Firefighters search smoke-filled buildings with both hands busy. They need a right-angle flashlight: a hand light whose beam leaves square to the grip, so that it shines ahead when worn upright on a coat. It must also be held in a thick glove, stand by itself on a level floor and hang from a lanyard. One control gives high, low and flashing light. The beam has to cut through smoke, so a tight core matters more than a bright surround.

The light gets hosed, dropped from ladders and left for months in a locker. It runs on the AA alkaline cells that every station stocks. They are changed at the station, where a common hand tool is allowed, but nothing may come loose and get lost. Cells can give off gas, which must not build up inside.

This is premium trade equipment: reliability comes before price, but the price is still compared. The maker specialises in trade hand lights. It can pay for durable tooling, but assembles by hand and has no automatic line.

| Item | Target or limit |
|---|---|
| Volume | 10,000 a year |
| Size, hangers folded | 210 high, 80 wide, 95 mm deep at most |
| Mass with cells | 650 g at most |
| Light on high | 350 lm at switch-on; after 2 minutes it may fall, but not below 150 lm |
| Beam core | 6° wide at most |
| Running time on high | 2.5 h at least |
| Cells | AA, 13.5–14.5 mm diameter, 49.2–50.5 mm long |
| Water | IP67 |
| Fall | 7 m onto concrete, still lights |
| Control | 10 N at most, gloved thumb |
| Coat cloth | up to 5 mm thick |
| Pressure held inside | 25 kPa at most |

# The design

**What the brief turns into**

- A 7 m fall ends at √(2 × 9.81 × 7) = 11.7 m/s. At a rated 590 g that is about 40 J.
- IP67 means 1 m of water, or 10 kPa from outside. Gas pushes the other way.
- High may dim after two minutes, so peak heat and lasting heat are separate cases.

**1. Four cells, in two columns of two**

High draws 4.8 W for three minutes, then 2.2 W. Over 2.5 h that is 0.24 + 2.45 × 2.2 = 5.6 Wh. I estimate 2 Wh from each cell at this load. Three cells would just hold that, but at 0.9 V each they give 2.7 V, under the LED's 3 V. Four give 8 Wh and 3.6 V when spent, so a simple step-down driver suffices.

One column of four is 202 mm long before any head, so it breaks the height limit. Four side by side need a circle of 35 mm, or about 44 mm with holder and walls, and leave half the grip empty. Two columns fit an oval grip of 55 × 34 mm, which lies 10 mm flatter on the coat.

**2. One housing, open at both ends**

Two half shells would be simpler to fill, but need a seal along the whole light. I use one moulding for head, grip and foot, open at the beam and under the foot. The foot is 72 × 51 mm, for standing.

Aluminium would cool the LED better, but weighs twice as much for the same walls (2.7 against 1.36 g/cm³). Glass-filled nylon (PA6-GF30) wins; the cost is heat, in decision 4. Three ribs on each side, 2.3 mm proud, give a glove some hold.

**3. A deep mirror for a tight core**

The LED is a flat 2 mm² chip. For a mouth of 47 mm (1,735 mm²) the ideal core is 2 × asin √(2/1735) = 3.9°. A 30 mm mouth gives 6.1° and fails even in theory.

The focal length is 3.5 mm and the mirror 35 mm deep. It catches about 69% of the light; the rest is spill. A solid optic of that size holds some 34 cm³ of plastic, 41 g, and is a very thick moulding. A metallised polycarbonate shell is lighter. A centring ring fits round the LED's corners and takes the mirror's neck, so both share one axis.

**4. Heat: sprint, then walk**

A die-cast aluminium sink spreads the heat to the head's wall. Through 4 mm of nylon round its rim (2,700 mm² at most, 0.3 W/mK), the LED's heat, 4.2 W at most, costs about 21 K; air gaps and the sink's cut-away sides add more. The cells set a limit too: 4.8 W for 2.5 h would take 12 Wh, and they hold about 8. The driver therefore steps down after three minutes.

**5. A front that locks at one angle**

A threaded bezel stops wherever its thread ends, and needs an unscrewing mould. I use a four-claw bayonet: push, turn 40° to moulded stops, then lock with an M2.5 screw through a lug. The 2 mm O-ring works in a 1.5 mm gap, squeezed about 24%.

The 3 mm polycarbonate lens lies 7.4 mm behind the bezel's front edge. A U-shaped gasket, squeezed from 1.5 to 1.2 mm, seals it and presses the mirror home. A welded ring holds the lens without screws. A blow on the rim passes through the bezel's ledge into the mouth of the head.

**6. A button for gloves**

A silicone boot, 15.6 mm across, stands 1.8 mm below its guard's rim, so a flat surface can't press it. Its stem reaches a 2.6 N switch after 0.3 mm of play. A hard push lands the boot's shoulder on the housing and relieves the switch.

**7. Cells that stay put in a fall**

Two AA cells weigh 46 g. Even 13 N of spring force holds them only to 13/0.046 = 283 m/s², or 29 g, so stops must do the work. Ribs in the carrier catch the cells before a spring closes, and two ribs in the battery tube stand 0.5 to 2.5 mm before them. Plus contacts are recessed 0.5 mm, so a cell reversed there doesn't connect. One reversed at a minus end does, but leaves only about 3 V, so the driver must refuse to start below 3.4 V; that circuit isn't in the model yet. A resettable fuse in the carrier's floor limits shorts beyond the cells.

Unbacked, the carrier's side walls may take a set in side falls from about 1.5 m, and the brief asks for 7 m. Two more ribs in the tube therefore stand 0.5 to 0.9 mm outside them. A wall hangs some 8 mm from the carrier's back; bent by the full 0.9 mm it strains 3 × 0.9 × 1.6/(2 × 8²) = 3.4%, and PC-ABS yields at about 4%.

With the carrier out, its lips alone keep the cells in. A gap of 13.8 mm would let the thinnest slip past, so the lips leave 13.2 mm. They sit far enough forward to clear a seated 14.5 mm cell by 0.1 mm.

**8. A door that can't be lost**

The door hinges on a 2.5 mm pin and closes with a captive M3 screw, both outside the seal. The seal meets only a 45° seat in the tube's mouth, so no edge wipes it. The door opens 95° and the carrier slides out whole.

**9. Gas out, water kept out**

A catalyst pellet takes up hydrogen. An umbrella valve in the grip's front relieves the rest at an estimated 15 kPa; water pressure only shuts it harder. A 2 mm breather lets the head use the same valve.

**10. Clip and lanyard**

The clip is 0.8 mm spring steel, 26 mm wide, and free for about 64 mm below its lower screw's head: 2.4 N/mm. Bent 6.2 mm further than it sits, it presses with 15 N. With 5 mm of cloth it reaches 27 N and about 750 MPa at the screw hole, in hard 301 strip. The hole's notch effect and fatigue from repeated clipping come on top, and must be worked out before release. A D-ring turns beneath it, between its two screws.

**Making, at 10,000 a year**

- Housing: injection moulded, with a long grip core, a button slide and jaws round the spigot. The O-ring groove is milled afterwards, so that no parting line crosses it.
- Bezel, door, carrier, lens ring, button retainer, centring ring: injection moulded; the deeper ones have draft, and ribs or coring in place of lumps.
- Lens: moulded in a polished tool, then hard-coated. Mirror: moulded over a polished core, lacquered and vacuum-metallised.
- Boot, gasket, door seal, valve: compression-moulded silicone, parted away from the sealing lips.
- Sink: die-cast, drilled and tapped. Clip: stamped in a progressive die.
- Studs, terminals, hinge pin, vent cap: headed from wire. Contact springs: coiled. Driver and switch boards: etched FR4, with reflowed parts.
- Bought: LED, switch, cells, fuse, pellet, thermal pad, O-ring, D-ring, screws, keeper, rivets and inserts.

**Assembly**

1. Set the inserts; fit valve and cap; set the contact studs and their springs.
2. Build LED, centring ring and boards on the sink; solder the leads through the open head; screw the sink in.
3. Seat the boot and weld its retainer.
4. Lay lens and gasket in the bezel and weld the ring over them; fit O-ring, mirror and bezel; turn and lock.
5. Fit D-ring and clip.
6. Fill the carrier, slide it in, then pin and screw the door. Test for leaks and light.

**Check against the brief**

| Target | Verdict |
|---|---|
| 10,000 a year | Not shown: the processes suit it, but assembly time and cost must be worked out |
| Size | Met: 190 × 72 × 82 mm, limit 210 × 80 × 95 |
| Mass | Met: rated 590 g, limit 650 g; the pieces are estimated nearer 460 g, to be weighed |
| Light | To be tested: the LED gives 530 lm, and in proportion about 240 lm at 2.2 W, before mirror and lens losses |
| Beam core | To be tested: 3.9° ideal |
| Running time | To be tested: 5.6 Wh needed, about 8 available |
| AA cells | To be tested: 5–13 N estimated in the light; with the carrier out, its lips overlap a 13.5 mm cell by 0.3 mm and clear a seated 14.5 mm one by 0.1 mm, before moulding tolerances |
| IP67 | To be tested, and with a hose too: IP67 covers no jets |
| 7 m fall | To be tested |
| Control force | To be tested: about 5 N estimated |
| High, low, flashing | Not shown: the driver's circuit and program have still to be designed |
| Months in a locker | Not shown: the button doesn't cut off the cells, so the driver's standby current must be worked out |
| Gloved hold, lanyard | To be tested |
| 5 mm cloth | To be tested |
| Pressure | To be tested: about 15 kPa estimated |
| Standing on a level floor | To be tested: the head overhangs the foot by 24.5 mm |

Weak spots, all still open:

- A 14.5 mm cell spreads the carrier's wall 1.3 mm as it snaps in, a strain of about 12 × 1.3 × 1.6/36² = 1.9%. It is harder to fit than a thin one, and how many changes the wall stands is to be tested.
- At the lens's gate flat the gasket's front lip bears on only 0.65 mm; if it leaks there, the lip and the lens ring behind it must reach further in.
- The bayonet has no axial play at its lug, and only 0.15 mm between ledge and mouth, so its claws are cut steel-safe and tuned on first samples.
- A torn boot means a new housing, and a spoilt lens a new bezel; the buyer must be asked if that will do.
- Full power is limited by the nylon head; the LED's temperature has to be worked out.
- The light has no approval for explosive atmospheres, and so misses a need. Burning buildings can hold leaked gas, so its circuit must be made intrinsically safe and the light approved for such use before release; this may cost brightness and price. The limits on the cells' short-circuit current, the energy stored in the driver and the hottest surface have still to be worked out, and the model doesn't have this circuit.

design.py (build123d, millimetres) builds the pieces and their assembly, and ends with product, the parts list, where each made piece names the folder of its shop programs. Its other words: bodies: what moves as one, the first standing still; joins: how the copies of a body hold; joints: a tree, each at 0 in the pose drawn; after: joints that move first; holds_by: the pair that keeps a setting, or hand, or load; lifted: off the floor for this move; flexible: thin and springy; stops: copies that meet at the end of a range; followers: pushed along until they touch; cables: drawn only; order: each copy with the way it comes from, and how far; show: about six seconds of the product at work; comes_out: pulls right out; limbs: a latch, tab or flap that bends as part of its piece; yearly: how many are made in a year; spec: the ratings, loads, sizes and flows of such a product. Part 1 of 2:

FILE: design.py
"""Right-angle firefighter flashlight: four AA cells, one LED in a deep mirror, a guarded side button."""
from functools import cache
from math import cos, radians, sin, sqrt, tan

from build123d import *


# Grip and foot: ovals whose round ends lie SPAN each side of the middle
SPAN = 10.5
GRIP_R = 17
FOOT_R, FOOT_H = 25.5, 22
SKIRT_R, ROOF_Z = 22.5, 19  # the foot is cored from below
TUBE_R, TUBE_Z, TUBE_TOP, TUBE_SEAT = 14, 7.1, 136, 1.5  # battery tube; its mouth is a 45 degree seat for the door's seal
CORE_DRAFT = 0.6
RIB_Z, RIB_PITCH, RIB_R = 45.5, 31, 2.4
PANEL_W, PANEL_H, PANEL_Z = 31, 24, 66.5
BLOCK_W, BLOCK_TOP = 12, 28
SLOT_L, SLOT_H, SLOT_Z = 35, 3, 10.5
POST_W, POST_TOP = 8, 33  # boss of the door screw

# Head: stations along the beam, radii about its axis
AXIS_Z = 154.5
HEAD_R, BACK_R, BACK, FLOOR, SHOULDER = 30, 29.5, -25, -22, 20
CROWN, CROWN_SLOPE, NECK_BLEND = 24.5, 14, 3.5
BORE_R, MOUTH = 26, 35.5
POST_R, POST_RIB = 3.2, 2  # posts of the heat sink

# The bezel is a bayonet: it is pushed on, turned up to its stops, and locked by its screw
NECK_R, LAND_R, LAND_END = 27.8, 29.1, 26.3
GROOVE_AT, GROOVE_W, O_RING_BORE, CORD, GLAND = 22.3, 2.7, 55, 2, 1.5  # O-ring 55 x 2, squeezed 24%
CLAWS, CLAW_W, CLAW_AT, CLAW_RAMP = 4, 18, 30, (4, 0.8)
TWIST, CLAW_ANGLE, BAYONET_PLAY = 40, 19, 0.15  # degrees to lock; half of what a claw spans

# Bezel and optics
BEZEL_R, BEZEL_BACK_R, BEZEL_WAIST, FRONT = 35.5, 31, 34, 50
LUG_R, LUG_DROP, LUG_SEAT, LUG_EDGE = 4.7, 40.5, 25.5, 0.7
RING_R, APERTURE_R, RING_FACE = 30.6, 27, 48.8
LENS_R, LENS_AT, LENS_T = 28.5, 39.6, 3
GASKET_T, GASKET_FIT = 1.5, 1.2  # free and squeezed
GASKET_EYE, GASKET_POCKETS = 24, 36  # the gasket's back lip is the black ring round the mirror
LENS_SEAT, LEDGE_AT, LEDGE_R = LENS_AT + LENS_T + GASKET_FIT, LENS_AT - GASKET_FIT, 26.4  # the window lies between ring and ledge
RING_WELD, RING_WELD_L, RETAINER_WELD, RETAINER_WELD_L = 0.4, 2, 0.3, 1  # ultrasonic shear joints: what melts a side, and how deep
GATE_FLAT, GASKET_BEVEL = 0.6, 2  # room for the gates' vestiges: a flat on the lens's rim, and a bevel of the gasket behind the lens ring
FOCAL, THROAT, MIRROR_T, RIM_T = 3.5, 3.3, 1.6, 2.2  # parabola
STAR_D, STAR_T, LED_W, LED_H = 20, 1.6, 3, 0.8  # standard 20 mm LED star
HEAT_PAD_D, HEAT_PAD_T, WELL = 18, 1.5, 1.2  # the soft pad in its well presses the star against the centring ring
FOCUS = STAR_T + LED_H

# Heat sink and boards
SINK_R, SINK_T, SINK_RIM, SINK_FLAT = 25.4, 5, 12, 20.5  # the head's bore backs it up within 0.2
WING_Y, WING_BACK, WING_FRONT = 11.4, -12.5, 8.5
SINK_SCREW, RING_SCREW, LEAD_HOLE, SINK_HOLE, TAP_DEPTH = 19, 15, 12.5, 3.2, 6
COLLAR_R, COLLAR_TOP, RING_EAR, EAR_T, RING_PLAY = 10.8, 4.8, 3, 2, 0.08
PCB_T = 1.6
DRIVER_W, DRIVER_H, DRIVER_AT, DRIVER_UP = 29, 28, -9, 4
DRIVER_HOLES = [(-9.5, -10.5), (9.5, 10.5)]
SINK_BOSSES = [(-x, y + DRIVER_UP) for x, y in DRIVER_HOLES]
DRIVER_PADS = {"B+": (6, -12), "B-": (-3, -12), "L+": (LEAD_HOLE, -DRIVER_UP), "L-": (-LEAD_HOLE, -DRIVER_UP), "S+": (12.5, -12), "S-": (9.5, -12)}
SWITCH_BOARD_L, SWITCH_BOARD_W, SWITCH_BOARD_END = 28, 8, 6
SWITCH_HOLES = [(-8, 0), (-14, 0)]
SWITCH_PADS = [(-19.7, 2), (-19.7, -2)]
SWITCH_W, SWITCH_BODY, SWITCH_H, SWITCH_BUTTON, SWITCH_TRAVEL = 6, 3.5, 4.3, 3.5, 0.25

# Button: heights from the boot's seat outward
BUTTON_X, BUTTON_DROP, SEAT_Y = 5, 16, 27.2
GUARD_R, GUARD_BORE, GUARD_H = 11.2, 9.7, 6.3
BOOT_R, BOOT_H, BOOT_T, FLANGE_R, FLANGE_GAP, FLANGE_SQUEEZE = 7.8, 4.5, 1.1, 8.8, 1.2, 0.15
RETAINER_R, RETAINER_T = GUARD_BORE - 0.05, 1.7
STEM_D, STEM_PLAY, BOOT_STOP = 4, 0.3, 1.8
CORING_WALL = 1.5  # between the coring under the boot and the battery tube
STEM_TIP = WING_Y + PCB_T + SWITCH_H + STEM_PLAY - SEAT_Y
STROKE = STEM_PLAY + SWITCH_TRAVEL

# Vent
VENT_Z, VENT_R, VENT_FACE, CAP_D, CAP_T, CAP_HOLE = 99, 6.3, 23.5, 8, 2, 1.8
CAP_SEAT_R = (CAP_D - 0.06) / 2  # a press fit, under the cap's knurl
LEDGE_W, LEDGE_H, LEDGE_Z = 17, 3.4, 93.7
VENT_FLOOR, VENT_BORE, VALVE_R, VALVE_STEM, VALVE_LIFT = 15.2, 7, 3, 1.5, 20  # seat of a 6 mm umbrella valve
PORT_D, PORT_AT = 1, 1.75
BREATHER_D = 2  # the head breathes into the battery tube, so that the valve relieves both

# Door
HINGE_Y, HINGE_Z, PIN_D, PIN_L, CHEEK_X, CHEEK_Y = -25, 3.8, 2.5, 36, 14.2, -22.3
DOOR_LOW, DOOR_TOP, PLUG_TOP, DOOR_PLAY, DOOR_SWING = 0.9, TUBE_Z - 0.1, 7.8, 0.4, 95
DOOR_SCREW_Y, DOOR_SEAT, TAB_W, DOOR_RIB_PITCH = 31.5, 4, 10, 6.5
DOOR_TAIL, DOOR_TIP = HINGE_Y - 3, SPAN + FOOT_R - 0.5
SEAL_R, SEAL_W, SEAL_T, SEAL_GROOVE, SEAL_Z = 13.6, 1.8, 2.3, 2.6, 6.2  # squeezed 21% toward its seat, and 16% when the hinge's play is taken up
CAPTIVE_L, CAPTIVE_THREAD, CAPTIVE_WAIST = 12, 4.8, 2.3
KEEPER_D, KEEPER_T, KEEPER_Z, DOOR_INSERT_Z = 4.8, 0.5, 6, 12
SCREW_DROP = DOOR_SEAT + CAPTIVE_L - CAPTIVE_THREAD - KEEPER_Z - KEEPER_T  # until the end of its thread meets the keeper

# Carrier and contacts
COLUMN, CELL_D, CELL_L = 8.5, 14.3, 50.3  # AA cells, IEC LR6
BAY, CARRIER_WALL, CARRIER_PLATE, CARRIER_FRONT, CARRIER_END = 14.6, 1.6, 2.2, 6.5, 17.8
LIP, LIP_AT, LIP_L, WINDOW_L = 1.5, 4.6, 12, 36  # the lips hold 13.5 mm cells, and clear seated 14.5 mm ones
KEY_W, KEY_X = 2, 11.2
CELL_RIB_X, CELL_RIB_W = 7.7, 3.2  # ribs of the tube that keep the cells on their contacts in a fall, at their top end
SIDE_RIB_Y, SIDE_RIB_W = 18, 3.4  # ribs of the tube that back the carrier's side walls in a side fall, at their top end
STRAP_L, STRAP_W, STRAP_T, RIVET_HOLE = 23.5, 7, 0.3, 2.1
SPRING_D, SPRING_WIRE, SPRING_L = 5.5, 0.6, 5
NOSE_D, NOSE_H = SPRING_D - 2 * SPRING_WIRE + 0.1, 1.2  # a spring's end coil grips it
TERMINAL_D, TERMINAL_L, TERMINAL_HEAD, TERMINAL_FLANGE = 5.5, 2.3, 7, 0.6
PLUS_RECESS, SHROUD_R, PELLET_D, PELLET_H, PELLET_X = 0.5, 5, 5, 3, 6.5
STUD_D, STUD_L, STUD_HEAD, STUD_FLANGE, CUP_D, CUP_DEPTH = 3, 5.5, 6, 1, 1.6, 2
KNURL_FIT = 0.03  # of studs, terminals and hinge pin, under their knurls
BAY_Z = PLUG_TOP + CARRIER_PLATE
STRAP_Z = BAY_Z + STRAP_T
CELL_Z = {-COLUMN: STRAP_Z + SPRING_L, COLUMN: STRAP_Z + NOSE_H}  # the first column stands plus up on a spring, the second plus down on a rivet
BAY_TOP = CELL_Z[-COLUMN] + 2 * CELL_L + NOSE_H + TERMINAL_FLANGE
CARRIER_TOP = BAY_TOP + CARRIER_PLATE
LIP_Z = [(BAY_Z + BAY_TOP + k * CELL_L) / 2 for k in (-1, 1)]
STUD_Z = BAY_TOP + TERMINAL_L + SPRING_L + STUD_FLANGE

# Clip and D-ring
PAD_X, PAD_W, PAD_LOW, PAD_NECK, PAD_TOP = -28, 29, 120.4, 23.4, 166
CLIP_T, CLIP_W, CLIP_BEND_R = 0.8, 26, 6.4
CLIP_SCREWS = (135, 161)  # one on each side of the D-ring, so that the clip closes its eye
CLIP_RUNS, CLIP_BENDS = (45.5, 41, 4.7, 8.5), (7.5, 30, -80)  # straights from the top down, and the bends between
CLIP_NECK_W, CLIP_NECK_L, CLIP_CORNER, CLIP_HOLE = 20, 16, 3, 3.4
DRING_WIRE, DRING_R, DRING_LEG, DRING_CORNER = 3, 16, 4.3, 4.5
DRING_Z, DRING_LEAN = 155, 8
DRING_X = PAD_X + DRING_WIRE / 2 - 0.15  # stands proud of its groove, so that the clip springs on it and brakes it

# Where the groups of pieces stand
HEAD = Plane((0, 0, AXIS_Z), x_dir=(0, 1, 0), z_dir=(1, 0, 0))
BUTTON = Plane((BUTTON_X, -SEAT_Y, AXIS_Z - BUTTON_DROP), x_dir=(1, 0, 0), z_dir=(0, -1, 0))
VENT = Plane((0, 0, VENT_Z), x_dir=(0, 1, 0), z_dir=(1, 0, 0))
REAR = Plane((0, 0, 0), x_dir=(0, -1, 0), z_dir=(-1, 0, 0))
DRIVER = Plane((DRIVER_AT, 0, AXIS_Z + DRIVER_UP), x_dir=(0, -1, 0), z_dir=(-1, 0, 0))
SWITCH = BUTTON.offset(WING_Y - SEAT_Y)
UP = (Align.CENTER, Align.CENTER, Align.MIN)
DOWN = (Align.CENTER, Align.CENTER, Align.MAX)


def slope(degrees):
    return tan(radians(degrees))


def turned(*profile):
    """A solid of revolution about z from its (radius, height) corners."""
    with BuildPart() as body:
        with BuildSketch(Plane.XZ):
            Polygon(*profile, align=None)
        revolve(axis=Axis.Z)
    return body.part


def oval(*profile, blends=()):
    """The same, drawn out to the grip's oval; blends are (corner number, radius)."""
    with BuildPart() as body:
        with BuildSketch(Plane.XZ.offset(-SPAN)) as section:
            Polygon(*profile, align=None)
            for corner, radius in blends:
                fillet(section.vertices().sort_by_distance(profile[corner])[0], radius)
        side = section.sketch.face()
        revolve(side, Axis((0, SPAN, 0), (0, 0, 1)), 180)
        extrude(side, 2 * SPAN, dir=(0, -1, 0))
        add(body.part.rotate(Axis.Z, 180))
    return body.part


def drafted(outline, plane, height, draft=1, edge=0):
    """A sketch raised from a plane with draft, its top edge rounded."""
    with BuildPart() as body:
        extrude(outline.sketch, height, dir=(0, 0, 1), taper=draft)
        if edge:
            fillet(body.faces().sort_by(Axis.Z)[-1].edges(), edge)
    return plane * body.part


def downward(z):
    return Plane((0, 0, z), x_dir=(-1, 0, 0), z_dir=(0, 0, -1))


def lug_outline(height, grow=0):
    """The bezel's lug, and the chin behind it, seen along the beam."""
    r, lean = LUG_R + grow, radians(23)
    toe = (r * cos(lean), -LUG_DROP - r * sin(lean))
    root = (toe[0] + height * tan(lean), toe[1] + height)
    with BuildSketch() as outline:
        with BuildLine():
            Polyline(toe, root, (-root[0], root[1]), (-toe[0], toe[1]))
            ThreePointArc((-toe[0], toe[1]), (0, -LUG_DROP - r), toe)
        make_face()
    return outline


def chin_pocket():
    """The coring of lug and chin, hidden between them"""
    with BuildSketch() as outline:
        with Locations((0, 4.2 - LUG_DROP)):
            Trapezoid(15, 5.3, 67, rotation=180, align=(Align.CENTER, Align.MAX))
        fillet(outline.vertices(), 1)
    return outline


def sectors(inner, outer, first, last, top, depth):
    """One drafted sector of a ring for each claw, between two angles, from `top` backward."""
    with BuildSketch() as outline:
        Circle(outer)
        Circle(inner, mode=Mode.SUBTRACT)
        Polygon((0, 0), *((2 * outer * cos(radians(a)), 2 * outer * sin(radians(a))) for a in (first, last)), align=None, mode=Mode.INTERSECT)
    one = drafted(outline, downward(top), depth)
    return [one.rotate(Axis.Z, k * 360 / CLAWS) for k in range(CLAWS)]


def bore_r(x):
    return BORE_R - (MOUTH - x) * slope(CORE_DRAFT)


def tube_r(z):
    return TUBE_R - (z - TUBE_Z) * slope(CORE_DRAFT)


def above_crown(height):
    """What the flat takes off that falls away toward the back of the head."""
    with BuildPart() as wedge:
        with BuildSketch(Plane.YZ):
            Polygon((height, BACK), (height + 10, BACK), (height + 10, BACK + 10 / slope(CROWN_SLOPE)), align=None)
        extrude(amount=HEAD_R, both=True)
    return wedge.part


@cache
def head_room():
    """Inside of the head, with the posts of the heat sink and the bosses of the clip"""
    with BuildPart() as room:
        add(turned((0, FLOOR), (bore_r(FLOOR), FLOOR), (BORE_R, MOUTH), (0, MOUTH)))
        add(above_crown(CROWN - 3), mode=Mode.SUBTRACT)
        fillet(room.faces().sort_by(Axis.Z)[0].edges(), 1.5)
        for side in (1, -1):  # each post has a flared foot, and is tied to the wall and braced by ribs
            add(Pos(side * SINK_SCREW) * turned((0, FLOOR), (POST_R + 1.2, FLOOR), (POST_R + 0.4, FLOOR + 1), (POST_R, -SINK_T), (0, -SINK_T)), mode=Mode.SUBTRACT)
            with BuildSketch(mode=Mode.PRIVATE) as rib, Locations((side * (SINK_SCREW + 4), 0)):
                Rectangle(8, POST_RIB + 0.3)
            add(drafted(rib, Plane.XY.offset(FLOOR), -SINK_T - FLOOR, 0.5), mode=Mode.SUBTRACT)
            for z, length, width in ((FLOOR, 18, POST_RIB + 0.3), (-SINK_T - 2, POST_R, POST_RIB)):
                with BuildSketch(Plane.XY.offset(z)), Locations((side * SINK_SCREW, 0)):
                    Rectangle(width, length)
            loft(mode=Mode.SUBTRACT)
        with Locations((SINK_SCREW, 0, -SINK_T), (-SINK_SCREW, 0, -SINK_T)):
            Cone(1.03, 1.2, -SINK_T - FLOOR, align=DOWN)
        with Locations([(0, z - AXIS_Z, FLOOR) for z in CLIP_SCREWS]):
            Cone(4.5, 3.5, 2, align=UP, mode=Mode.SUBTRACT)
    return HEAD * room.part


@cache
def grip_room():
    """The battery tube and the cored foot, open downward"""
    with BuildPart() as tube:
        add(oval((0, TUBE_Z), (TUBE_R + TUBE_SEAT, TUBE_Z), (tube_r(TUBE_Z + TUBE_SEAT), TUBE_Z + TUBE_SEAT), (tube_r(TUBE_TOP), TUBE_TOP), (0, TUBE_TOP)))
        add(HEAD * turned((0, -GRIP_R), (BORE_R + 2.4, -GRIP_R), (BORE_R + 2.4, GRIP_R), (0, GRIP_R)), mode=Mode.SUBTRACT)
        with Locations(BUTTON):  # wall round the hole of the boot's stem
            Cylinder(STEM_D + 0.3, 20, mode=Mode.SUBTRACT)
        with Locations((0, COLUMN, STUD_Z), (0, -COLUMN, STUD_Z)):  # seats and holes of the studs
            Cone(SHROUD_R, SHROUD_R + 0.3, 5, align=UP, mode=Mode.SUBTRACT)
            Cylinder((STUD_D - KNURL_FIT) / 2, STUD_L, align=UP)
            Cone(STUD_D / 2 + 0.3, STUD_D / 2 - 0.3, 1, align=UP)
        with Locations((0, 0, STUD_Z)):  # breather, between the studs
            Cylinder(BREATHER_D / 2, STUD_L, align=UP)
        with BuildSketch(Plane.XY.offset(TUBE_Z + 3)):  # key for the carrier
            with Locations((-KEY_X - 2, 0)):
                Rectangle(4, KEY_W - 1)
        with BuildSketch(Plane.XY.offset(STUD_Z + 1)):
            with Locations((-KEY_X - 1, 0)):
                Rectangle(4, KEY_W + 1.4)
        loft(mode=Mode.SUBTRACT)
        with BuildPart(mode=Mode.PRIVATE) as ribs:  # one before each column of cells, with a lead-in
            with BuildSketch(mode=Mode.PRIVATE) as section, Locations((-CELL_RIB_X, COLUMN), (-CELL_RIB_X, -COLUMN)):
                Rectangle(TUBE_R, CELL_RIB_W, align=(Align.MAX, Align.CENTER))
            add(drafted(section, downward(STUD_Z + 3), STUD_Z + 3 - TUBE_Z, 0.5))
            split(bisect_by=Plane((TUBE_R, 0, BAY_Z), z_dir=(1, 0, 1)))
        add(ribs.part, mode=Mode.SUBTRACT)
        with BuildPart(mode=Mode.PRIVATE) as sides:  # one outside each side wall of the carrier, with a lead-in
            with BuildSketch(mode=Mode.PRIVATE) as section, Locations((0, SIDE_RIB_Y)):
                Rectangle(SIDE_RIB_W, TUBE_R, align=(Align.CENTER, Align.MIN))
            add(drafted(section, downward(TUBE_TOP + 1), TUBE_TOP + 1 - TUBE_Z, 0.25))
            split(bisect_by=Plane((0, SPAN + TUBE_R, BAY_Z), z_dir=(0, 1, 1)))
            mirror(about=Plane.XZ)
        add(sides.part, mode=Mode.SUBTRACT)
    with BuildPart() as room:
        add(oval((0, 0), (SKIRT_R, 0), (SKIRT_R - 0.3, ROOF_Z), (GRIP_R, ROOF_Z), (GRIP_R - 0.2, TUBE_Z), (0, TUBE_Z), blends=[(2, 1), (3, 1)]))
        down = downward(ROOF_Z + 1)
        for side in (1, -1):  # cheeks of the hinge
            with BuildSketch(mode=Mode.PRIVATE) as cheek:
                with Locations((side * (CHEEK_X + 5.8), CHEEK_Y - 5.8)):
                    RectangleRounded(12, 12, 1)
            add(drafted(cheek, down, ROOF_Z + 1, CORE_DRAFT), mode=Mode.SUBTRACT)
        with BuildSketch(mode=Mode.PRIVATE) as notch:  # notch for the door's tab
            with Locations((0, DOOR_SCREW_Y + 1)):
                Rectangle(TAB_W + 2 * DOOR_PLAY + 0.2, 10)
        with BuildSketch(mode=Mode.PRIVATE) as post:  # boss of the door screw
            with Locations((0, DOOR_SCREW_Y)):
                Rectangle(POST_W + 0.5, 12)
        add(drafted(post, down, ROOF_Z + 1 - TUBE_Z), mode=Mode.SUBTRACT)
        with Locations((0, DOOR_SCREW_Y, TUBE_Z)):
            Box(POST_W, 7.4, TUBE_Z - DOOR_TOP, align=DOWN, mode=Mode.SUBTRACT)
        add(drafted(notch, Plane.XY, DOOR_TOP))
        with Locations((0, DOOR_SCREW_Y, DOOR_TOP)):
            Cone(2.3, 2.2, DOOR_INSERT_Z - DOOR_TOP, align=UP)
            Cylinder(2, DOOR_INSERT_Z - DOOR_TOP + 5, align=UP)
            Cone(1.85, 1.55, POST_TOP - DOOR_TOP - 3, align=UP)
        with BuildSketch(mode=Mode.PRIVATE) as pocket:  # coring under the front block
            with Locations(((GRIP_R + SKIRT_R) / 2, 0)):
                RectangleRounded(3, BLOCK_W - 5, 1)
        add(drafted(pocket, Plane.XY.offset(ROOF_Z), BLOCK_TOP - ROOF_Z - 2))
        add(tube.part)
    return room.part


def spigot():
    """Carries the bezel: the land that takes the O-ring's groove, and the ramped claws"""
    side, (ramp, rise) = CLAW_W / 2, CLAW_RAMP
    with BuildPart() as claws:
        with BuildSketch(Plane.YZ):
            Polygon((-side, MOUTH), (-side, CLAW_AT), (side - ramp, CLAW_AT), (side, CLAW_AT + rise), (side, MOUTH), align=None)
        claw = extrude(amount=HEAD_R, mode=Mode.PRIVATE)
        with PolarLocations(0, CLAWS):
            add(claw)
        Cylinder(LAND_R - 0.05, MOUTH, align=UP, mode=Mode.INTERSECT)
    with BuildPart() as body:
        with BuildSketch(Plane.XZ) as section:
            Polygon((0, SHOULDER), (LAND_R, SHOULDER), (LAND_R, LAND_END - 0.1), (NECK_R, LAND_END), (NECK_R, MOUTH), (0, MOUTH), align=None)
            fillet(section.vertices().filter_by(lambda v: abs(v.X - NECK_R) < 0.01 and v.Y < CLAW_AT), 0.3)
        revolve(axis=Axis.Z)
        add(claws.part)
    return body.part

@cache
def make_housing(as_moulded=False):
    root, past = GRIP_R - 3, SHOULDER + 10  # features start inside the wall; head, chin and block are blended long, then trimmed
    with BuildPart() as head:
        add(turned((0, BACK), (BACK_R, BACK), (HEAD_R, 0), (HEAD_R - 0.35, past), (0, past)).rotate(Axis.Z, 90))
        add(above_crown(CROWN), mode=Mode.SUBTRACT)
        fillet(head.faces().sort_by(Axis.Z)[0].edges(), 1.5)
    with BuildPart() as housing:
        # foot, grip, head, the chin behind the lug, and the front block with its ramp
        add(oval((0, 0), (FOOT_R, 0), (FOOT_R, FOOT_H), (GRIP_R, FOOT_H + 1), (GRIP_R, AXIS_Z - 5), (0, AXIS_Z - 5), blends=[(2, 3), (3, 3)]))
        add(HEAD * head.part)
        fillet(housing.edges(Select.NEW), NECK_BLEND)
        add(drafted(lug_outline(18, 0.3), HEAD.offset(root - 2), past - root + 6))
        fillet(housing.edges(Select.NEW), 2)
        with BuildSketch(mode=Mode.PRIVATE) as block:
            with Locations((0, BLOCK_TOP - 6)):
                RectangleRounded(BLOCK_W + 0.4, 12.4, 1.2)
        add(drafted(block, Plane.YZ.offset(root), past - root - 1))
        fillet(housing.edges(Select.NEW), 1.5)
        split(bisect_by=Plane.YZ.offset(FOOT_R), keep=Keep.BOTTOM)
        with Locations(HEAD.offset(SHOULDER)):
            Cylinder(2 * HEAD_R, past, align=UP, mode=Mode.SUBTRACT)
        for x, width, height in ((root, 8, 9), (GRIP_R + 4, 7, 1.2)):
            with BuildSketch(Plane.YZ.offset(x)), Locations((0, BLOCK_TOP - 1)):
                Rectangle(width, height, align=(Align.CENTER, Align.MIN))
        loft()
        # vent boss with its ledge
        with BuildSketch(mode=Mode.PRIVATE) as boss:
            Circle(VENT_R)
            Rectangle(2 * VENT_R, VENT_Z - LEDGE_Z, align=(Align.CENTER, Align.MAX))
            with Locations((0, LEDGE_Z - VENT_Z)):
                RectangleRounded(LEDGE_W + 0.6, LEDGE_H + 0.6, 1.2)
        add(drafted(boss, VENT.offset(root), VENT_FACE - root, 2, 0.6))
        fillet(housing.edges(Select.NEW), 1)
        # grip ribs, which fade out toward front and back
        with Locations([(0, side * (SPAN + RIB_R), RIB_Z + k * RIB_PITCH) for side in (1, -1) for k in range(3)]):
            Torus(GRIP_R - 0.1 - RIB_R, RIB_R)
        # name panel
        with BuildSketch(mode=Mode.PRIVATE) as panel:
            with Locations((0, PANEL_Z)):
                Rectangle(PANEL_W, PANEL_H)
            with Locations((0, PANEL_Z - PANEL_H / 2)):
                Rectangle(14, 12)
            fillet(panel.vertices(), 1.5)
        add(drafted(panel, Plane.YZ.offset(root), 5) & oval((0, 0), (GRIP_R + 0.2, 0), (GRIP_R + 0.2, VENT_Z), (0, VENT_Z)))
        add(HEAD * spigot())
        add(drafted(chin_pocket(), REAR.offset(-SHOULDER).shift_origin((SHOULDER, 0, AXIS_Z)), 4.5), mode=Mode.SUBTRACT)
        # boss of the door screw, drafted both ways from the parting
        for way, y in ((Plane.YZ, 1), (REAR, -1)):
            with BuildSketch(mode=Mode.PRIVATE) as post:
                with Locations((y * (SPAN + FOOT_R - 6.4), POST_TOP - 8)):
                    RectangleRounded(12, 16, 1.5)
            add(drafted(post, way, POST_W / 2, 2, 1.2))
        # pad of the clip
        with BuildSketch(mode=Mode.PRIVATE) as pad:
            with Locations((0, PAD_LOW)):
                RectangleRounded(PAD_W + 0.6, DRING_Z - 5 - PAD_LOW, 2, align=(Align.CENTER, Align.MIN))
                RectangleRounded(PAD_NECK, PAD_TOP - PAD_LOW, 2, align=(Align.CENTER, Align.MIN))
            with Locations((PAD_W / 2 + 1, PAD_LOW + 10.5), (-PAD_W / 2 - 1, PAD_LOW + 10.5)):
                Circle(2.5)
        add(drafted(pad, REAR.offset(root), -PAD_X - root))
        for y, low, width, height, depth in ((0, 2.3, PAD_W - 4.5, 3.2, 12), (8.3, 7.5, 8.4, 20.5, 3), (-8.3, 7.5, 8.4, 20.5, 3)):
            with BuildSketch(mode=Mode.PRIVATE) as pocket, Locations((y, PAD_LOW + low)):
                RectangleRounded(width, height, 1, align=(Align.CENTER, Align.MIN))
            add(drafted(pocket, Plane.YZ.offset(PAD_X), depth), mode=Mode.SUBTRACT)
        with BuildSketch(Plane.XZ):
            with Locations((DRING_X + DRING_WIRE / 2, DRING_Z)):
                SlotOverall(3 * DRING_WIRE, DRING_WIRE + 0.3, align=(Align.MAX, Align.CENTER))
        extrude(amount=PAD_W / 2, both=True, mode=Mode.SUBTRACT)
        # guard of the button, with the seats of retainer and boot
        add(BUTTON * turned((0, -14), (GUARD_R + 0.4, -14), (GUARD_R, GUARD_H - 0.5), (GUARD_R - 0.5, GUARD_H), (0, GUARD_H)))
        fillet(housing.edges(Select.NEW), 0.6)
        add(BUTTON * turned((0, -11), (STEM_D / 2 + 0.2, -11), (STEM_D / 2 + 0.35, 0), (FLANGE_R + 0.3, 0), (FLANGE_R + 0.3, FLANGE_GAP), (RETAINER_R - RETAINER_WELD, FLANGE_GAP),
                            (RETAINER_R - RETAINER_WELD, FLANGE_GAP + RETAINER_WELD_L), (GUARD_BORE, FLANGE_GAP + RETAINER_WELD_L + 0.3), (GUARD_BORE + 0.15, GUARD_H - 0.3), (GUARD_BORE + 0.45, GUARD_H), (0, GUARD_H)), mode=Mode.SUBTRACT)
        with BuildSketch(mode=Mode.PRIVATE) as coring:  # under the boot
            SlotArc(Edge.make_circle(5.2, start_angle=170, end_angle=370), 3)
        kept = tube_r(STUD_Z) + CORING_WALL  # its floor follows the battery tube
        add(drafted(coring, Plane(BUTTON.location * Rot(0, 180, 0)), 4.5) - oval((0, 0), (kept, 0), (kept, AXIS_Z), (0, AXIS_Z)), mode=Mode.SUBTRACT)
        add([head_room(), grip_room()], mode=Mode.SUBTRACT)
        # vent chamber: ports, the valve's hole and polished seat, bore and seat of the cap
        with Locations(VENT.offset(VENT_FLOOR)):
            Cylinder(VALVE_STEM / 2, 4, align=DOWN, mode=Mode.SUBTRACT)
            with PolarLocations(PORT_AT, 2):
                Cylinder(PORT_D / 2, 4, align=DOWN, mode=Mode.SUBTRACT)
        add(VENT * turned((0, VENT_FLOOR), (VENT_BORE / 2, VENT_FLOOR), (VENT_BORE / 2 + 0.1, VENT_FACE - CAP_T),
                          (CAP_SEAT_R, VENT_FACE - CAP_T), (CAP_SEAT_R, VENT_FACE - 0.2), (CAP_D / 2 + 0.2, VENT_FACE), (0, VENT_FACE)), mode=Mode.SUBTRACT)
        # slot, hinge holes and holes of the inserts
        with BuildSketch(mode=Mode.PRIVATE) as slot:
            with Locations((0, SLOT_Z)):
                SlotOverall(SLOT_L, SLOT_H)
        add(drafted(slot, REAR.offset(-FOOT_R), FOOT_R - GRIP_R - 2), mode=Mode.SUBTRACT)
        with Locations(Plane.YZ), Locations((HINGE_Y, HINGE_Z)):
            Cylinder((PIN_D - KNURL_FIT) / 2, FOOT_R, align=UP, mode=Mode.SUBTRACT)
            Cylinder(PIN_D / 2 + 0.05, FOOT_R, align=DOWN, mode=Mode.SUBTRACT)
        with Locations(Plane.YZ.offset(PIN_L / 2)), Locations((HINGE_Y, HINGE_Z)):
            Cone(2.2, 2.35, 6, align=UP, mode=Mode.SUBTRACT)
        with Locations(HEAD.offset(SHOULDER)), Locations((0, -LUG_DROP)):
            Cylinder(1.75, 5.3, align=DOWN, mode=Mode.SUBTRACT)
        with Locations(REAR.offset(-PAD_X)), Locations([(0, z) for z in CLIP_SCREWS]):
            Cylinder(2, 6, align=DOWN, mode=Mode.SUBTRACT)
        if not as_moulded:  # the O-ring's groove is milled, so that no parting line crosses it
            add(HEAD.offset(GROOVE_AT) * sleeve(2 * HEAD_R, 2 * NECK_R, GROOVE_W), mode=Mode.SUBTRACT)
    return housing.part


def claw_rooms():
    """Where the claws lie when the bezel is locked: open to the front through the ledge, open to one side, and stopped on the other"""
    return sectors(LEDGE_R - 2, NECK_R + GLAND + 0.3, -CLAW_ANGLE - 0.2, CLAW_ANGLE + 2.5, LEDGE_AT, LEDGE_AT - CLAW_AT)


@cache
def make_bezel():
    """A blow on its rim goes through the ledge into the mouth of the head."""
    bore, ledge, window, weld = NECK_R + GLAND, MOUTH + BAYONET_PLAY, LENS_R + GASKET_FIT, RING_R - RING_WELD
    with BuildPart() as bezel:
        with BuildSketch(Plane.XZ) as section:
            Polygon((BEZEL_BACK_R, SHOULDER), (BEZEL_R, BEZEL_WAIST), (BEZEL_R - 0.3, FRONT), (RING_R + 0.15, FRONT),
                    (RING_R + 0.08, LENS_SEAT + RING_WELD_L + 0.5), (weld + 0.02, LENS_SEAT + RING_WELD_L), (weld - 0.02, LENS_SEAT),  # step of the shear joint
                    (window + 0.25, LENS_SEAT), (window + 0.04, LENS_SEAT - 0.8), (window - 0.04, LEDGE_AT), (LEDGE_R + 0.1, LEDGE_AT), (LEDGE_R, ledge),
                    (bore - 0.1, ledge), (bore + 0.03, SHOULDER + 1.4), (bore + 0.5, SHOULDER), align=None)  # sealing bore, with a lead-in of 18 degrees
            fillet(section.vertices().sort_by_distance((BEZEL_R, FRONT))[0], 1.5)
            fillet(section.vertices().sort_by_distance((RING_R, FRONT))[0], 0.5)
        revolve(axis=Axis.Z)
        # flanges that hook behind the claws, each with its stop
        add(sectors(NECK_R + BAYONET_PLAY - 0.1, BEZEL_BACK_R, -CLAW_ANGLE - 3.8, CLAW_ANGLE + 0.5, ledge, ledge - LAND_END - 0.3))
        add(claw_rooms(), mode=Mode.SUBTRACT)
        with BuildPart(mode=Mode.PRIVATE) as lug:
            add(drafted(lug_outline(15), downward(BEZEL_WAIST), BEZEL_WAIST - SHOULDER, 0.6))
            fillet(lug.faces().sort_by(Axis.Z)[-1].edges(), LUG_EDGE)
            Cylinder(BEZEL_BACK_R - 0.5, FRONT, align=UP, mode=Mode.SUBTRACT)
        add(lug.part)
        with BuildPart(mode=Mode.PRIVATE) as pocket:
            add(drafted(chin_pocket(), Plane.XY.offset(SHOULDER), BEZEL_WAIST - SHOULDER - 2))
            with Locations((0, 0, SHOULDER)):
                Cone(BEZEL_BACK_R + 1, BEZEL_BACK_R + 1.2, BEZEL_WAIST - SHOULDER, align=UP, mode=Mode.SUBTRACT)
        add(pocket.part, mode=Mode.SUBTRACT)
        add(Pos(0, -LUG_DROP) * turned((0, SHOULDER), (1.5, SHOULDER), (1.5, LUG_SEAT), (2.5, LUG_SEAT), (2.6, BEZEL_WAIST - 0.5), (3, BEZEL_WAIST), (0, BEZEL_WAIST)), mode=Mode.SUBTRACT)
    return bezel.part


def make_lens_ring():
    """Drawn as moulded: its rim stands RING_WELD into the bezel's step, and melts there."""
    with BuildPart() as ring:
        with BuildSketch(Plane.XZ):
            Polygon((APERTURE_R, LENS_SEAT), (RING_R, LENS_SEAT), (RING_R, LENS_SEAT + RING_WELD_L + 0.5), (RING_R - 0.05, RING_FACE - 0.4), (RING_R - 0.4, RING_FACE),
                    (APERTURE_R + 1.5, RING_FACE), (APERTURE_R + 0.1, LENS_SEAT + 1), align=None)
        revolve(axis=Axis.Z)
    return ring.part


def make_lens():
    with BuildPart() as lens:
        Cone(LENS_R, LENS_R - 0.05, LENS_T, align=UP)
        split(bisect_by=Plane.YZ.offset(LENS_R - GATE_FLAT).rotated((0, -1, 0)), keep=Keep.BOTTOM)  # drafted flat for the gate, under the gasket's lips
    return lens.part


def make_lens_gasket():
    """U section, drawn at its free thickness: the front lip seals between lens and welded ring, and the wide back lip presses the reflector home."""
    rim, front = LENS_R + GASKET_T, LENS_T + GASKET_T
    with BuildPart() as gasket:
        add(turned((0, -GASKET_T), (rim, -GASKET_T), (rim, front - GASKET_BEVEL), (LENS_R, front), (0, front)))
        chamfer(gasket.faces().sort_by(Axis.Z)[0].edges(), 0.6)
        Cylinder(LENS_R, LENS_T, align=UP, mode=Mode.SUBTRACT)
        Cylinder(APERTURE_R + 0.2, LENS_T + GASKET_T, align=UP, mode=Mode.SUBTRACT)
        Hole(GASKET_EYE)
        with PolarLocations((GASKET_EYE + APERTURE_R) / 2, GASKET_POCKETS):  # shallow pockets in the lip, seen through the lens
            Box(1.6, 3.3, 0.3, align=DOWN, mode=Mode.SUBTRACT)
    return gasket.part


def mirror_r(z):
    return sqrt(4 * FOCAL * (z - FOCUS + FOCAL))


def parabola(low, high, wall=0):
    """The three points of the mirror's curve between two heights, or of the shell's back."""
    a, b = mirror_r(low), mirror_r(high)
    return (a + wall, low), ((a + b) / 2 + wall, FOCUS - FOCAL + a * b / (4 * FOCAL)), (b + wall, high)


def make_reflector():
    """A thin metallised shell. Its neck sits in the centring ring and its rim within the bezel's ledge."""
    rim, mirror, back = LEDGE_R - 0.25, parabola(THROAT, LEDGE_AT), parabola(COLLAR_TOP + 0.2, LEDGE_AT - RIM_T, 1.1 * MIRROR_T)
    with BuildPart() as reflector:
        with BuildSketch(Plane.XZ):
            with BuildLine():
                Polyline(mirror[0], (COLLAR_R, THROAT), (COLLAR_R, COLLAR_TOP), back[0])
                Bezier(*back)
                Polyline(back[2], (rim, LEDGE_AT - RIM_T), (rim, LEDGE_AT - 0.8), (GASKET_EYE + 1, LEDGE_AT), mirror[2])
                Bezier(*mirror)
            make_face()
        revolve(axis=Axis.Z)
    return reflector.part


def make_centring_ring():
    """Holds the star down, centres on the LED and takes the reflector's throat"""
    with BuildPart() as ring:
        with BuildSketch():
            SlotCenterToCenter(2 * RING_SCREW, 2 * RING_EAR, rotation=90)
        extrude(amount=EAR_T)
        Cone(COLLAR_R + 1.6, COLLAR_R + 1.4, COLLAR_TOP, align=UP)
        eye = LED_W / sqrt(2) + RING_PLAY
        add(turned((0, 0), (STAR_D / 2 + 0.2, 0), (STAR_D / 2 + 0.2, STAR_T), (eye, STAR_T), (eye, FOCUS), (mirror_r(THROAT), THROAT),
                   (COLLAR_R + RING_PLAY, THROAT), (COLLAR_R + RING_PLAY, COLLAR_TOP), (0, COLLAR_TOP)), mode=Mode.SUBTRACT)
        with BuildSketch(mode=Mode.PRIVATE) as notches:  # room for the leads
            with Locations((LEAD_HOLE - 1, 0), (1 - LEAD_HOLE, 0)):
                RectangleRounded(9, 4.5, 1.5)
        add(drafted(notches, downward(COLLAR_TOP), COLLAR_TOP), mode=Mode.SUBTRACT)
        with Locations((0, RING_SCREW), (0, -RING_SCREW)):
            Hole(1.2)
    return ring.part


def wing_relief():
    """The corner that the switch board takes out of the heat sink."""
    with BuildPart() as relief:
        with BuildSketch():
            Polygon((-WING_Y, -SINK_R), (-WING_Y, -11), (-2 * SINK_R, -8), (-2 * SINK_R, -SINK_R), align=None)
        extrude(amount=SINK_R, both=True)
    return relief.part


@cache
def make_heat_sink(as_cast=False):
    """A cup with a well for the thermal pad and a wing for the switch board"""
    with BuildPart() as sink:
        bore = SINK_R - 3.2
        add(turned((0, -SINK_T), (SINK_R, -SINK_T), (SINK_R - (SINK_RIM + SINK_T) * slope(1.5), SINK_RIM), (bore + SINK_RIM * slope(3), SINK_RIM), (bore, 0), (0, 0)))
        fillet(sink.edges().filter_by_position(Axis.Z, -0.1, 0.1), 0.5)
        Cone(STAR_D / 2 - 0.5, STAR_D / 2 + 0.3, WELL, align=DOWN, mode=Mode.SUBTRACT)
        with BuildSketch(Plane.YZ):  # open below, for the studs and their wires
            Polygon((-SINK_FLAT, -SINK_T), (0.15 - SINK_FLAT, 0), (-8, 0), (-7, SINK_RIM + 2), (-SINK_R, SINK_RIM + 2), (-SINK_R, -SINK_T), align=None)
        extrude(amount=SINK_R, both=True, mode=Mode.SUBTRACT)
        with BuildSketch(mode=Mode.PRIVATE) as wing:
            with Locations((-WING_Y, -BUTTON_DROP)):
                RectangleRounded(7.6, SWITCH_BOARD_W, 1)
        add(drafted(wing, Plane.XY.offset(-SINK_T), WING_FRONT + SINK_T, 1.5))
        add(mirror(drafted(wing, Plane.XY.offset(-SINK_T), -WING_BACK - SINK_T, 1.5), Plane.XY.offset(-SINK_T), mode=Mode.PRIVATE))
        add(wing_relief(), mode=Mode.SUBTRACT)
        with Locations([(x, y, DRIVER_AT) for x, y in SINK_BOSSES]):
            Cone(2.4, 2.7, -SINK_T - DRIVER_AT, align=UP)
        fillet(sink.edges(Select.LAST).filter_by_position(Axis.Z, -SINK_T - 0.1, -SINK_T + 0.1), 0.6)
        if not as_cast:
            with Locations((SINK_SCREW, 0), (-SINK_SCREW, 0), (LEAD_HOLE, 0), (-LEAD_HOLE, 0)):
                Hole(SINK_HOLE / 2)
            with Locations((0, RING_SCREW), (0, -RING_SCREW)):
                Hole(1)
            with Locations([(x, y, DRIVER_AT) for x, y in SINK_BOSSES]):
                Cylinder(1, TAP_DEPTH, align=UP, mode=Mode.SUBTRACT)
                Cylinder(0.8, -DRIVER_AT, align=UP, mode=Mode.SUBTRACT)
            with Locations(Plane.YZ.offset(-WING_Y)), Locations([(-BUTTON_DROP, BUTTON_X + x) for x, _ in SWITCH_HOLES]):
                Cylinder(1, TAP_DEPTH, align=UP, mode=Mode.SUBTRACT)
                Cylinder(0.8, TAP_DEPTH + 1.5, align=UP, mode=Mode.SUBTRACT)
    return sink.part


def make_driver_board():
    with BuildPart() as board:
        with BuildSketch():
            RectangleRounded(DRIVER_W, DRIVER_H, 1)
            with Locations(DRIVER_HOLES):
                Circle(1.1, mode=Mode.SUBTRACT)
        extrude(amount=PCB_T)
    return board.part


def make_switch_board():
    with BuildPart() as board:
        with BuildSketch():
            with Locations((SWITCH_BOARD_END - SWITCH_BOARD_L / 2, 0)):
                RectangleRounded(SWITCH_BOARD_L, SWITCH_BOARD_W, 1)
            with Locations(SWITCH_HOLES):
                Circle(1.1, mode=Mode.SUBTRACT)
        extrude(amount=PCB_T)
    return board.part


def make_boot():
    """Its soft stem works the switch with 4 N a mm; a harder push lands its shoulder on the seat, and the switch gets under 30 N."""
    dome, shoulder, inside = 22, STEM_D / 2 + 1.3, BOOT_R - 1  # radii
    crown = lambda r: BOOT_H - dome + sqrt(dome**2 - r**2)
    low, high = -FLANGE_SQUEEZE, FLANGE_GAP + FLANGE_SQUEEZE  # the flange is drawn at its free thickness
    with BuildPart() as boot:
        with BuildSketch(Plane.XZ):
            with BuildLine():
                Polyline((BOOT_R, crown(BOOT_R)), (BOOT_R, high), (FLANGE_R, high), (FLANGE_R, low), (inside, low), (inside, crown(inside) - BOOT_T),
                         (shoulder, crown(shoulder) - BOOT_T), (shoulder, BOOT_STOP), (STEM_D / 2, BOOT_STOP), (STEM_D / 2 - 0.2, STEM_TIP), (0, STEM_TIP), (0, BOOT_H))
                RadiusArc((0, BOOT_H), (BOOT_R, crown(BOOT_R)), dome)
            make_face()
            with Locations([(r, crown(r) - 0.15) for r in (3.7, 5.1, 6.5)]):  # grip rings
                Circle(0.4)
        revolve(axis=Axis.Z)
    return boot.part


def make_retainer():
    """Drawn as moulded: its rim stands RETAINER_WELD into the guard's step, and melts there."""
    with BuildPart() as retainer:
        Cylinder(RETAINER_R, RETAINER_T, align=UP)
        Hole(BOOT_R + 0.2)
    return retainer.part


def make_vent_valve():
    """An umbrella valve, drawn free: its barb hooks behind the wall and bends the rim 0.4 on its seat. It opens at about 15 kPa; water shuts it harder"""
    stem, barb = VALVE_STEM / 2, tube_r(VENT_Z) - VENT_FLOOR + 0.2
    with BuildPart() as valve:
        with BuildSketch(Plane.XZ):
            Polygon((0, barb - 1.4), (stem - 0.2, barb - 1.4), (stem + 0.35, barb - 0.3), (stem + 0.35, barb), (stem, barb), (stem, 0.7), (VALVE_R - 0.9, 0.4),
                    (VALVE_R - 0.3, -0.2), (VALVE_R, -0.2), (VALVE_R, 0.3), (VALVE_R - 0.7, 1.1), (stem, 1.5), (0, 1.5), align=None)
        revolve(axis=Axis.Z)
    return valve.part


CAP_PROFILE = [(CAP_HOLE / 2, CAP_T - 0.5), (CAP_HOLE / 2, 0.8), (1.8, 0.8), (1.8, 0), (CAP_D / 2 - 0.2, 0), (CAP_D / 2, 0.3), (CAP_D / 2, CAP_T - 0.2), (CAP_D / 2 - 0.2, CAP_T),
               (CAP_D / 2 - 0.6, CAP_T), (CAP_D / 2 - 0.9, CAP_T - 0.2), (CAP_HOLE / 2 + 0.4, CAP_T - 0.2)]


def make_vent_cap():
    """Dished inside a narrow rim, its hole countersunk. The knurl on its edge is left out"""
    with BuildPart() as cap:
        with BuildSketch(Plane.XZ):
            Polygon(*CAP_PROFILE, align=None)
        revolve(axis=Axis.Z)
    return cap.part

@cache
def make_door():
    """Hinged at its tail and screwed at its tab"""
    r, waist = SKIRT_R - 0.1 - DOOR_PLAY, HINGE_Y + 6.5
    with BuildPart() as door:
        with BuildSketch(mode=Mode.PRIVATE) as outline:
            SlotCenterToCenter(2 * SPAN, 2 * r, rotation=90)
            with Locations((0, waist)):
                Rectangle(2 * r, r, align=(Align.CENTER, Align.MAX), mode=Mode.SUBTRACT)
            with Locations((0, DOOR_TAIL)):
                Rectangle(2 * (CHEEK_X - DOOR_PLAY), 10, align=(Align.CENTER, Align.MIN))
            with Locations((0, DOOR_TIP)):
                RectangleRounded(TAB_W, 10, 2, align=(Align.CENTER, Align.MAX))
        add(drafted(outline, downward(DOOR_TOP), DOOR_TOP - DOOR_LOW))
        fillet(door.edges().filter_by(Axis.X).filter_by_position(Axis.Y, DOOR_TAIL - 1, DOOR_TAIL + 0.2), 2.9)  # the tail is rounded to swing
        with BuildSketch(mode=Mode.PRIVATE) as pocket:
            SlotCenterToCenter(2 * SPAN, 2 * r - 5, rotation=90)
            with Locations((0, (waist + DOOR_SCREW_Y - 3) / 2)):
                Rectangle(2 * r, DOOR_SCREW_Y - waist - 8, mode=Mode.INTERSECT)
            with Locations((0, waist + 2)):
                Rectangle(2 * CHEEK_X - 6, 8)
            with GridLocations(DOOR_RIB_PITCH, 0, 5, 1):
                Rectangle(2.2, 4 * r, mode=Mode.SUBTRACT)
        add(drafted(pocket, Plane.XY.offset(DOOR_LOW), DOOR_SEAT - DOOR_LOW), mode=Mode.SUBTRACT)
        # the plug that backs the seal and carries the carrier, the seal's groove, and room for the carrier's rivets
        add(oval((0, DOOR_TOP), (SEAL_R, DOOR_TOP), (SEAL_R, PLUG_TOP), (0, PLUG_TOP)))
        add(oval((SEAL_R, SEAL_Z), (SEAL_R + SEAL_GROOVE, SEAL_Z), (SEAL_R + SEAL_GROOVE, DOOR_TOP), (SEAL_R, DOOR_TOP)), mode=Mode.SUBTRACT)
        with Locations((0, COLUMN, PLUG_TOP), (0, -COLUMN, PLUG_TOP)):
            Cone(2.5, 3, 1.5, align=DOWN, mode=Mode.SUBTRACT)
        # the screw's head below, its keeper above
        add(Pos(0, DOOR_SCREW_Y) * turned((0, 0), (3.1, 0), (3, DOOR_SEAT), (1.6, DOOR_SEAT), (1.6, KEEPER_Z), (KEEPER_D / 2 - 0.05, KEEPER_Z),
                                         (KEEPER_D / 2 - 0.05, DOOR_TOP - 0.3), (KEEPER_D / 2 + 0.15, DOOR_TOP), (0, DOOR_TOP)), mode=Mode.SUBTRACT)
        with Locations(Plane.YZ), Locations((HINGE_Y, HINGE_Z)):
            Hole(PIN_D / 2 + 0.1)
    return door.part


def make_door_seal():
    """A round-crowned bead, stretched round the door's plug and drawn free. It meets only the tube's sloping seat, sideways at the hinge and from below at the screw"""
    inner = SEAL_R - 0.1
    return oval((inner, 0), (inner + SEAL_W, 0), (inner + SEAL_W, SEAL_T), (inner, SEAL_T), blends=[(2, 0.8), (3, 0.8)])


PIN_PROFILE = [(0, -PIN_L), (PIN_D / 2 - 0.4, -PIN_L), (PIN_D / 2, 0.8 - PIN_L), (PIN_D / 2, 0), (2.05, 0), (2.05, 0.8), (0, 0.8)]


def make_hinge_pin():
    with BuildPart() as pin:
        with BuildSketch(Plane.XZ):
            Polygon(*PIN_PROFILE, align=None)
        revolve(axis=Axis.Z)
    return pin.part


def bay_room():
    """Both bays of the carrier, open to the front."""
    with BuildSketch() as outline, Locations((0, (BAY_Z + BAY_TOP) / 2)):
        Rectangle(2 * COLUMN + BAY + 0.4, BAY_TOP - BAY_Z + 0.27)
    return drafted(outline, REAR.offset(-15.5), 15.5 + BAY / 2, 0.5)


def lip_rooms():
    """The hollow behind each lip, which is moulded through its window."""
    wall = COLUMN + BAY / 2
    with BuildPart() as rooms:
        with BuildSketch(*(Plane.XY.offset(z) for z in LIP_Z)):
            Polygon((-TUBE_R, COLUMN), (LIP_AT, COLUMN), (LIP_AT, wall - LIP), (2, wall + 0.1), (-TUBE_R, wall + 0.25), align=None)
        extrude(amount=LIP_L / 2 + 0.5, both=True)
        mirror(about=Plane.XZ)
    return rooms.part


@cache
def make_carrier():
    """Two bays for two AA cells each, which snap in from the front behind sprung lips"""
    wall, back, front = COLUMN + BAY / 2, -BAY / 2 - CARRIER_WALL, CARRIER_FRONT
    side, rib_at = wall + CARRIER_WALL, TERMINAL_HEAD / 2 + 0.85
    with BuildPart() as carrier:
        with BuildSketch(Plane.XY.offset(PLUG_TOP)):
            Polygon((back, 0), (front, 0), (front, side + 0.1), (0, side + 0.2), (back, side), align=None)
            mirror(about=Plane.XZ)
        extrude(amount=CARRIER_TOP - PLUG_TOP)
        with BuildSketch(Plane.XZ):  # floor and roof guide it in the tube
            for outer, inner, way in ((PLUG_TOP, BAY_Z, 1), (CARRIER_TOP, BAY_TOP, -1)):
                Polygon(*[(-TUBE_R, outer), (TUBE_R, outer), (TUBE_R, inner + way * 0.1), (0, inner + way * 0.3), (-TUBE_R, inner + way * 0.1)][::way], align=None)
        extrude(amount=CARRIER_END, both=True)
        add(oval((0, PLUG_TOP), (SEAL_R - 1, PLUG_TOP), (tube_r(BAY_Z) - 0.3, BAY_Z - 0.8), (tube_r(CARRIER_TOP) - 0.3, CARRIER_TOP), (0, CARRIER_TOP)), mode=Mode.INTERSECT)
        with BuildSketch():  # trimmed to pass the open door and the tube's side ribs, and notched for the key, the vent valve's stem and the tube's ribs
            notch = [(TUBE_R, COLUMN - KEY_W - 0.2), (CELL_RIB_X - 0.4, COLUMN - KEY_W), (CELL_RIB_X - 0.4, COLUMN + KEY_W), (TUBE_R, COLUMN + KEY_W + 0.2)]
            half = [(1.4 - KEY_X, 0), (KEY_X, 0), (KEY_X, KEY_W), (TUBE_R, KEY_W + 0.2), *notch, (TUBE_R, CARRIER_END - 0.5), (0, CARRIER_END), (-TUBE_R, CARRIER_END - 0.5), (-TUBE_R, KEY_W + 0.2), (1.4 - KEY_X, KEY_W)]
            Polygon(*half, align=None)
            mirror(about=Plane.XZ)
        extrude(amount=CARRIER_TOP, mode=Mode.INTERSECT)
        add(bay_room(), mode=Mode.SUBTRACT)
        # The web between the bays, and ribs at their ends. At a plus end they stand proud of the contact, so that a cell's flat end can't reach it;
        # at a minus end they stop the cells in a fall, before the spring closes.
        plus, minus = NOSE_H + PLUS_RECESS, SPRING_L - 0.7
        top, foot = BAY_TOP - TERMINAL_FLANGE, STRAP_Z
        ribs = [(0, 2 * COLUMN - BAY, BAY_Z + 2.5, BAY_TOP + 1), (-COLUMN - rib_at, 1.5, BAY_Z - 1, foot + minus), (COLUMN + rib_at, 1.5, BAY_Z - 1, foot + plus),
                *((y + k * rib_at, 1.5, top - height, BAY_TOP + 1) for y, height in ((-COLUMN, plus), (COLUMN, minus)) for k in (-1, 1))]
        for y, width, low, high in ribs:
            with BuildSketch(mode=Mode.PRIVATE) as rib, Locations((y, (low + high) / 2)):
                Rectangle(width, high - low)
            add(drafted(rib, Plane.YZ.offset(-BAY / 2), BAY / 2 + front - 1, 0.5))
        # lips; the windows behind them free the side walls to spring, and let a finger push the cells out
        with BuildPart(mode=Mode.PRIVATE) as lips:
            with BuildSketch(*(Plane.XY.offset(z) for z in LIP_Z)):
                Polygon((1, wall - LIP), (LIP_AT + 0.4, wall - LIP), (front, wall + 0.3), (1, wall + 0.3), align=None)
            extrude(amount=LIP_L / 2, both=True)
            mirror(about=Plane.XZ)
        add(lips.part)
        add(lip_rooms(), mode=Mode.SUBTRACT)
        with BuildSketch(Plane.YZ.offset(-BAY / 2)), Locations([(k * (wall - 5.4), z) for k in (1, -1) for z in LIP_Z]):
            RectangleRounded(11, WINDOW_L, 1)
        extrude(amount=-2 * CARRIER_WALL, mode=Mode.SUBTRACT)
        with BuildSketch(Plane.YZ.offset(-BAY / 2)):  # plus and minus, at the ends of each bay
            ends = (BAY_Z + 7, BAY_TOP - 7)
            with Locations([(y, z) for y in (-COLUMN, COLUMN) for z in ends]):
                Rectangle(5, 1)
            with Locations(*zip((COLUMN, -COLUMN), ends)):
                Rectangle(1, 5)
        extrude(amount=-0.4, mode=Mode.SUBTRACT)
        # shrouds of the terminals, which land on the studs' seats in a head-first fall, and the cup of the catalyst
        with Locations((0, COLUMN, CARRIER_TOP), (0, -COLUMN, CARRIER_TOP)):
            Cone(SHROUD_R + 0.1, SHROUD_R, STUD_Z - 0.6 - CARRIER_TOP, align=UP)
            Cone(SHROUD_R - 1.3, SHROUD_R - 1.2, STUD_Z - 0.6 - CARRIER_TOP, align=UP, mode=Mode.SUBTRACT)
            Cylinder((TERMINAL_D - KNURL_FIT) / 2, CARRIER_PLATE + 0.1, align=DOWN, mode=Mode.SUBTRACT)
        with Locations((PELLET_X, 0, CARRIER_TOP)):
            Cone(PELLET_D / 2 + 1.3, PELLET_D / 2 + 1.2, PELLET_H, align=UP)
            Cylinder(PELLET_D / 2 - 0.05, PELLET_H, align=UP, mode=Mode.SUBTRACT)
        with Locations((0, COLUMN, PLUG_TOP), (0, -COLUMN, PLUG_TOP)):
            Cylinder(RIVET_HOLE / 2, CARRIER_PLATE + 0.1, align=UP, mode=Mode.SUBTRACT)
    return carrier.part


def nose(flange):
    """The corners of the nose under a flange of that thickness."""
    tip = -flange - NOSE_H
    return [(0, tip), (NOSE_D / 2 - 0.3, tip), (NOSE_D / 2, tip + 0.4), (NOSE_D / 2, -flange)]


TERMINAL_PROFILE = [*nose(TERMINAL_FLANGE), (TERMINAL_HEAD / 2, -TERMINAL_FLANGE), (TERMINAL_HEAD / 2, 0), (TERMINAL_D / 2, 0),
                    (TERMINAL_D / 2, TERMINAL_L - 0.2), (TERMINAL_D / 2 - 0.1, TERMINAL_L), (0, TERMINAL_L)]
STUD_PROFILE = [*nose(STUD_FLANGE), (STUD_HEAD / 2, -STUD_FLANGE), (STUD_HEAD / 2, 0), (STUD_D / 2, 0), (STUD_D / 2, STUD_L - 0.3), (STUD_D / 2 - 0.2, STUD_L),
                (CUP_D / 2, STUD_L), (CUP_D / 2, STUD_L - CUP_DEPTH), (0, STUD_L - CUP_DEPTH)]


def make_terminal():
    """Leads the current through the carrier's roof; its nose is the plus contact, or holds the minus spring"""
    with BuildPart() as terminal:
        with BuildSketch(Plane.XZ):
            Polygon(*TERMINAL_PROFILE, align=None)
        revolve(axis=Axis.Z)
    return terminal.part


def make_stud():
    """Leads the current through the wall between grip and head; its nose holds a spring, and its cup a lead"""
    with BuildPart() as stud:
        with BuildSketch(Plane.XZ):
            Polygon(*STUD_PROFILE, align=None)
        revolve(axis=Axis.Z)
    return stud.part
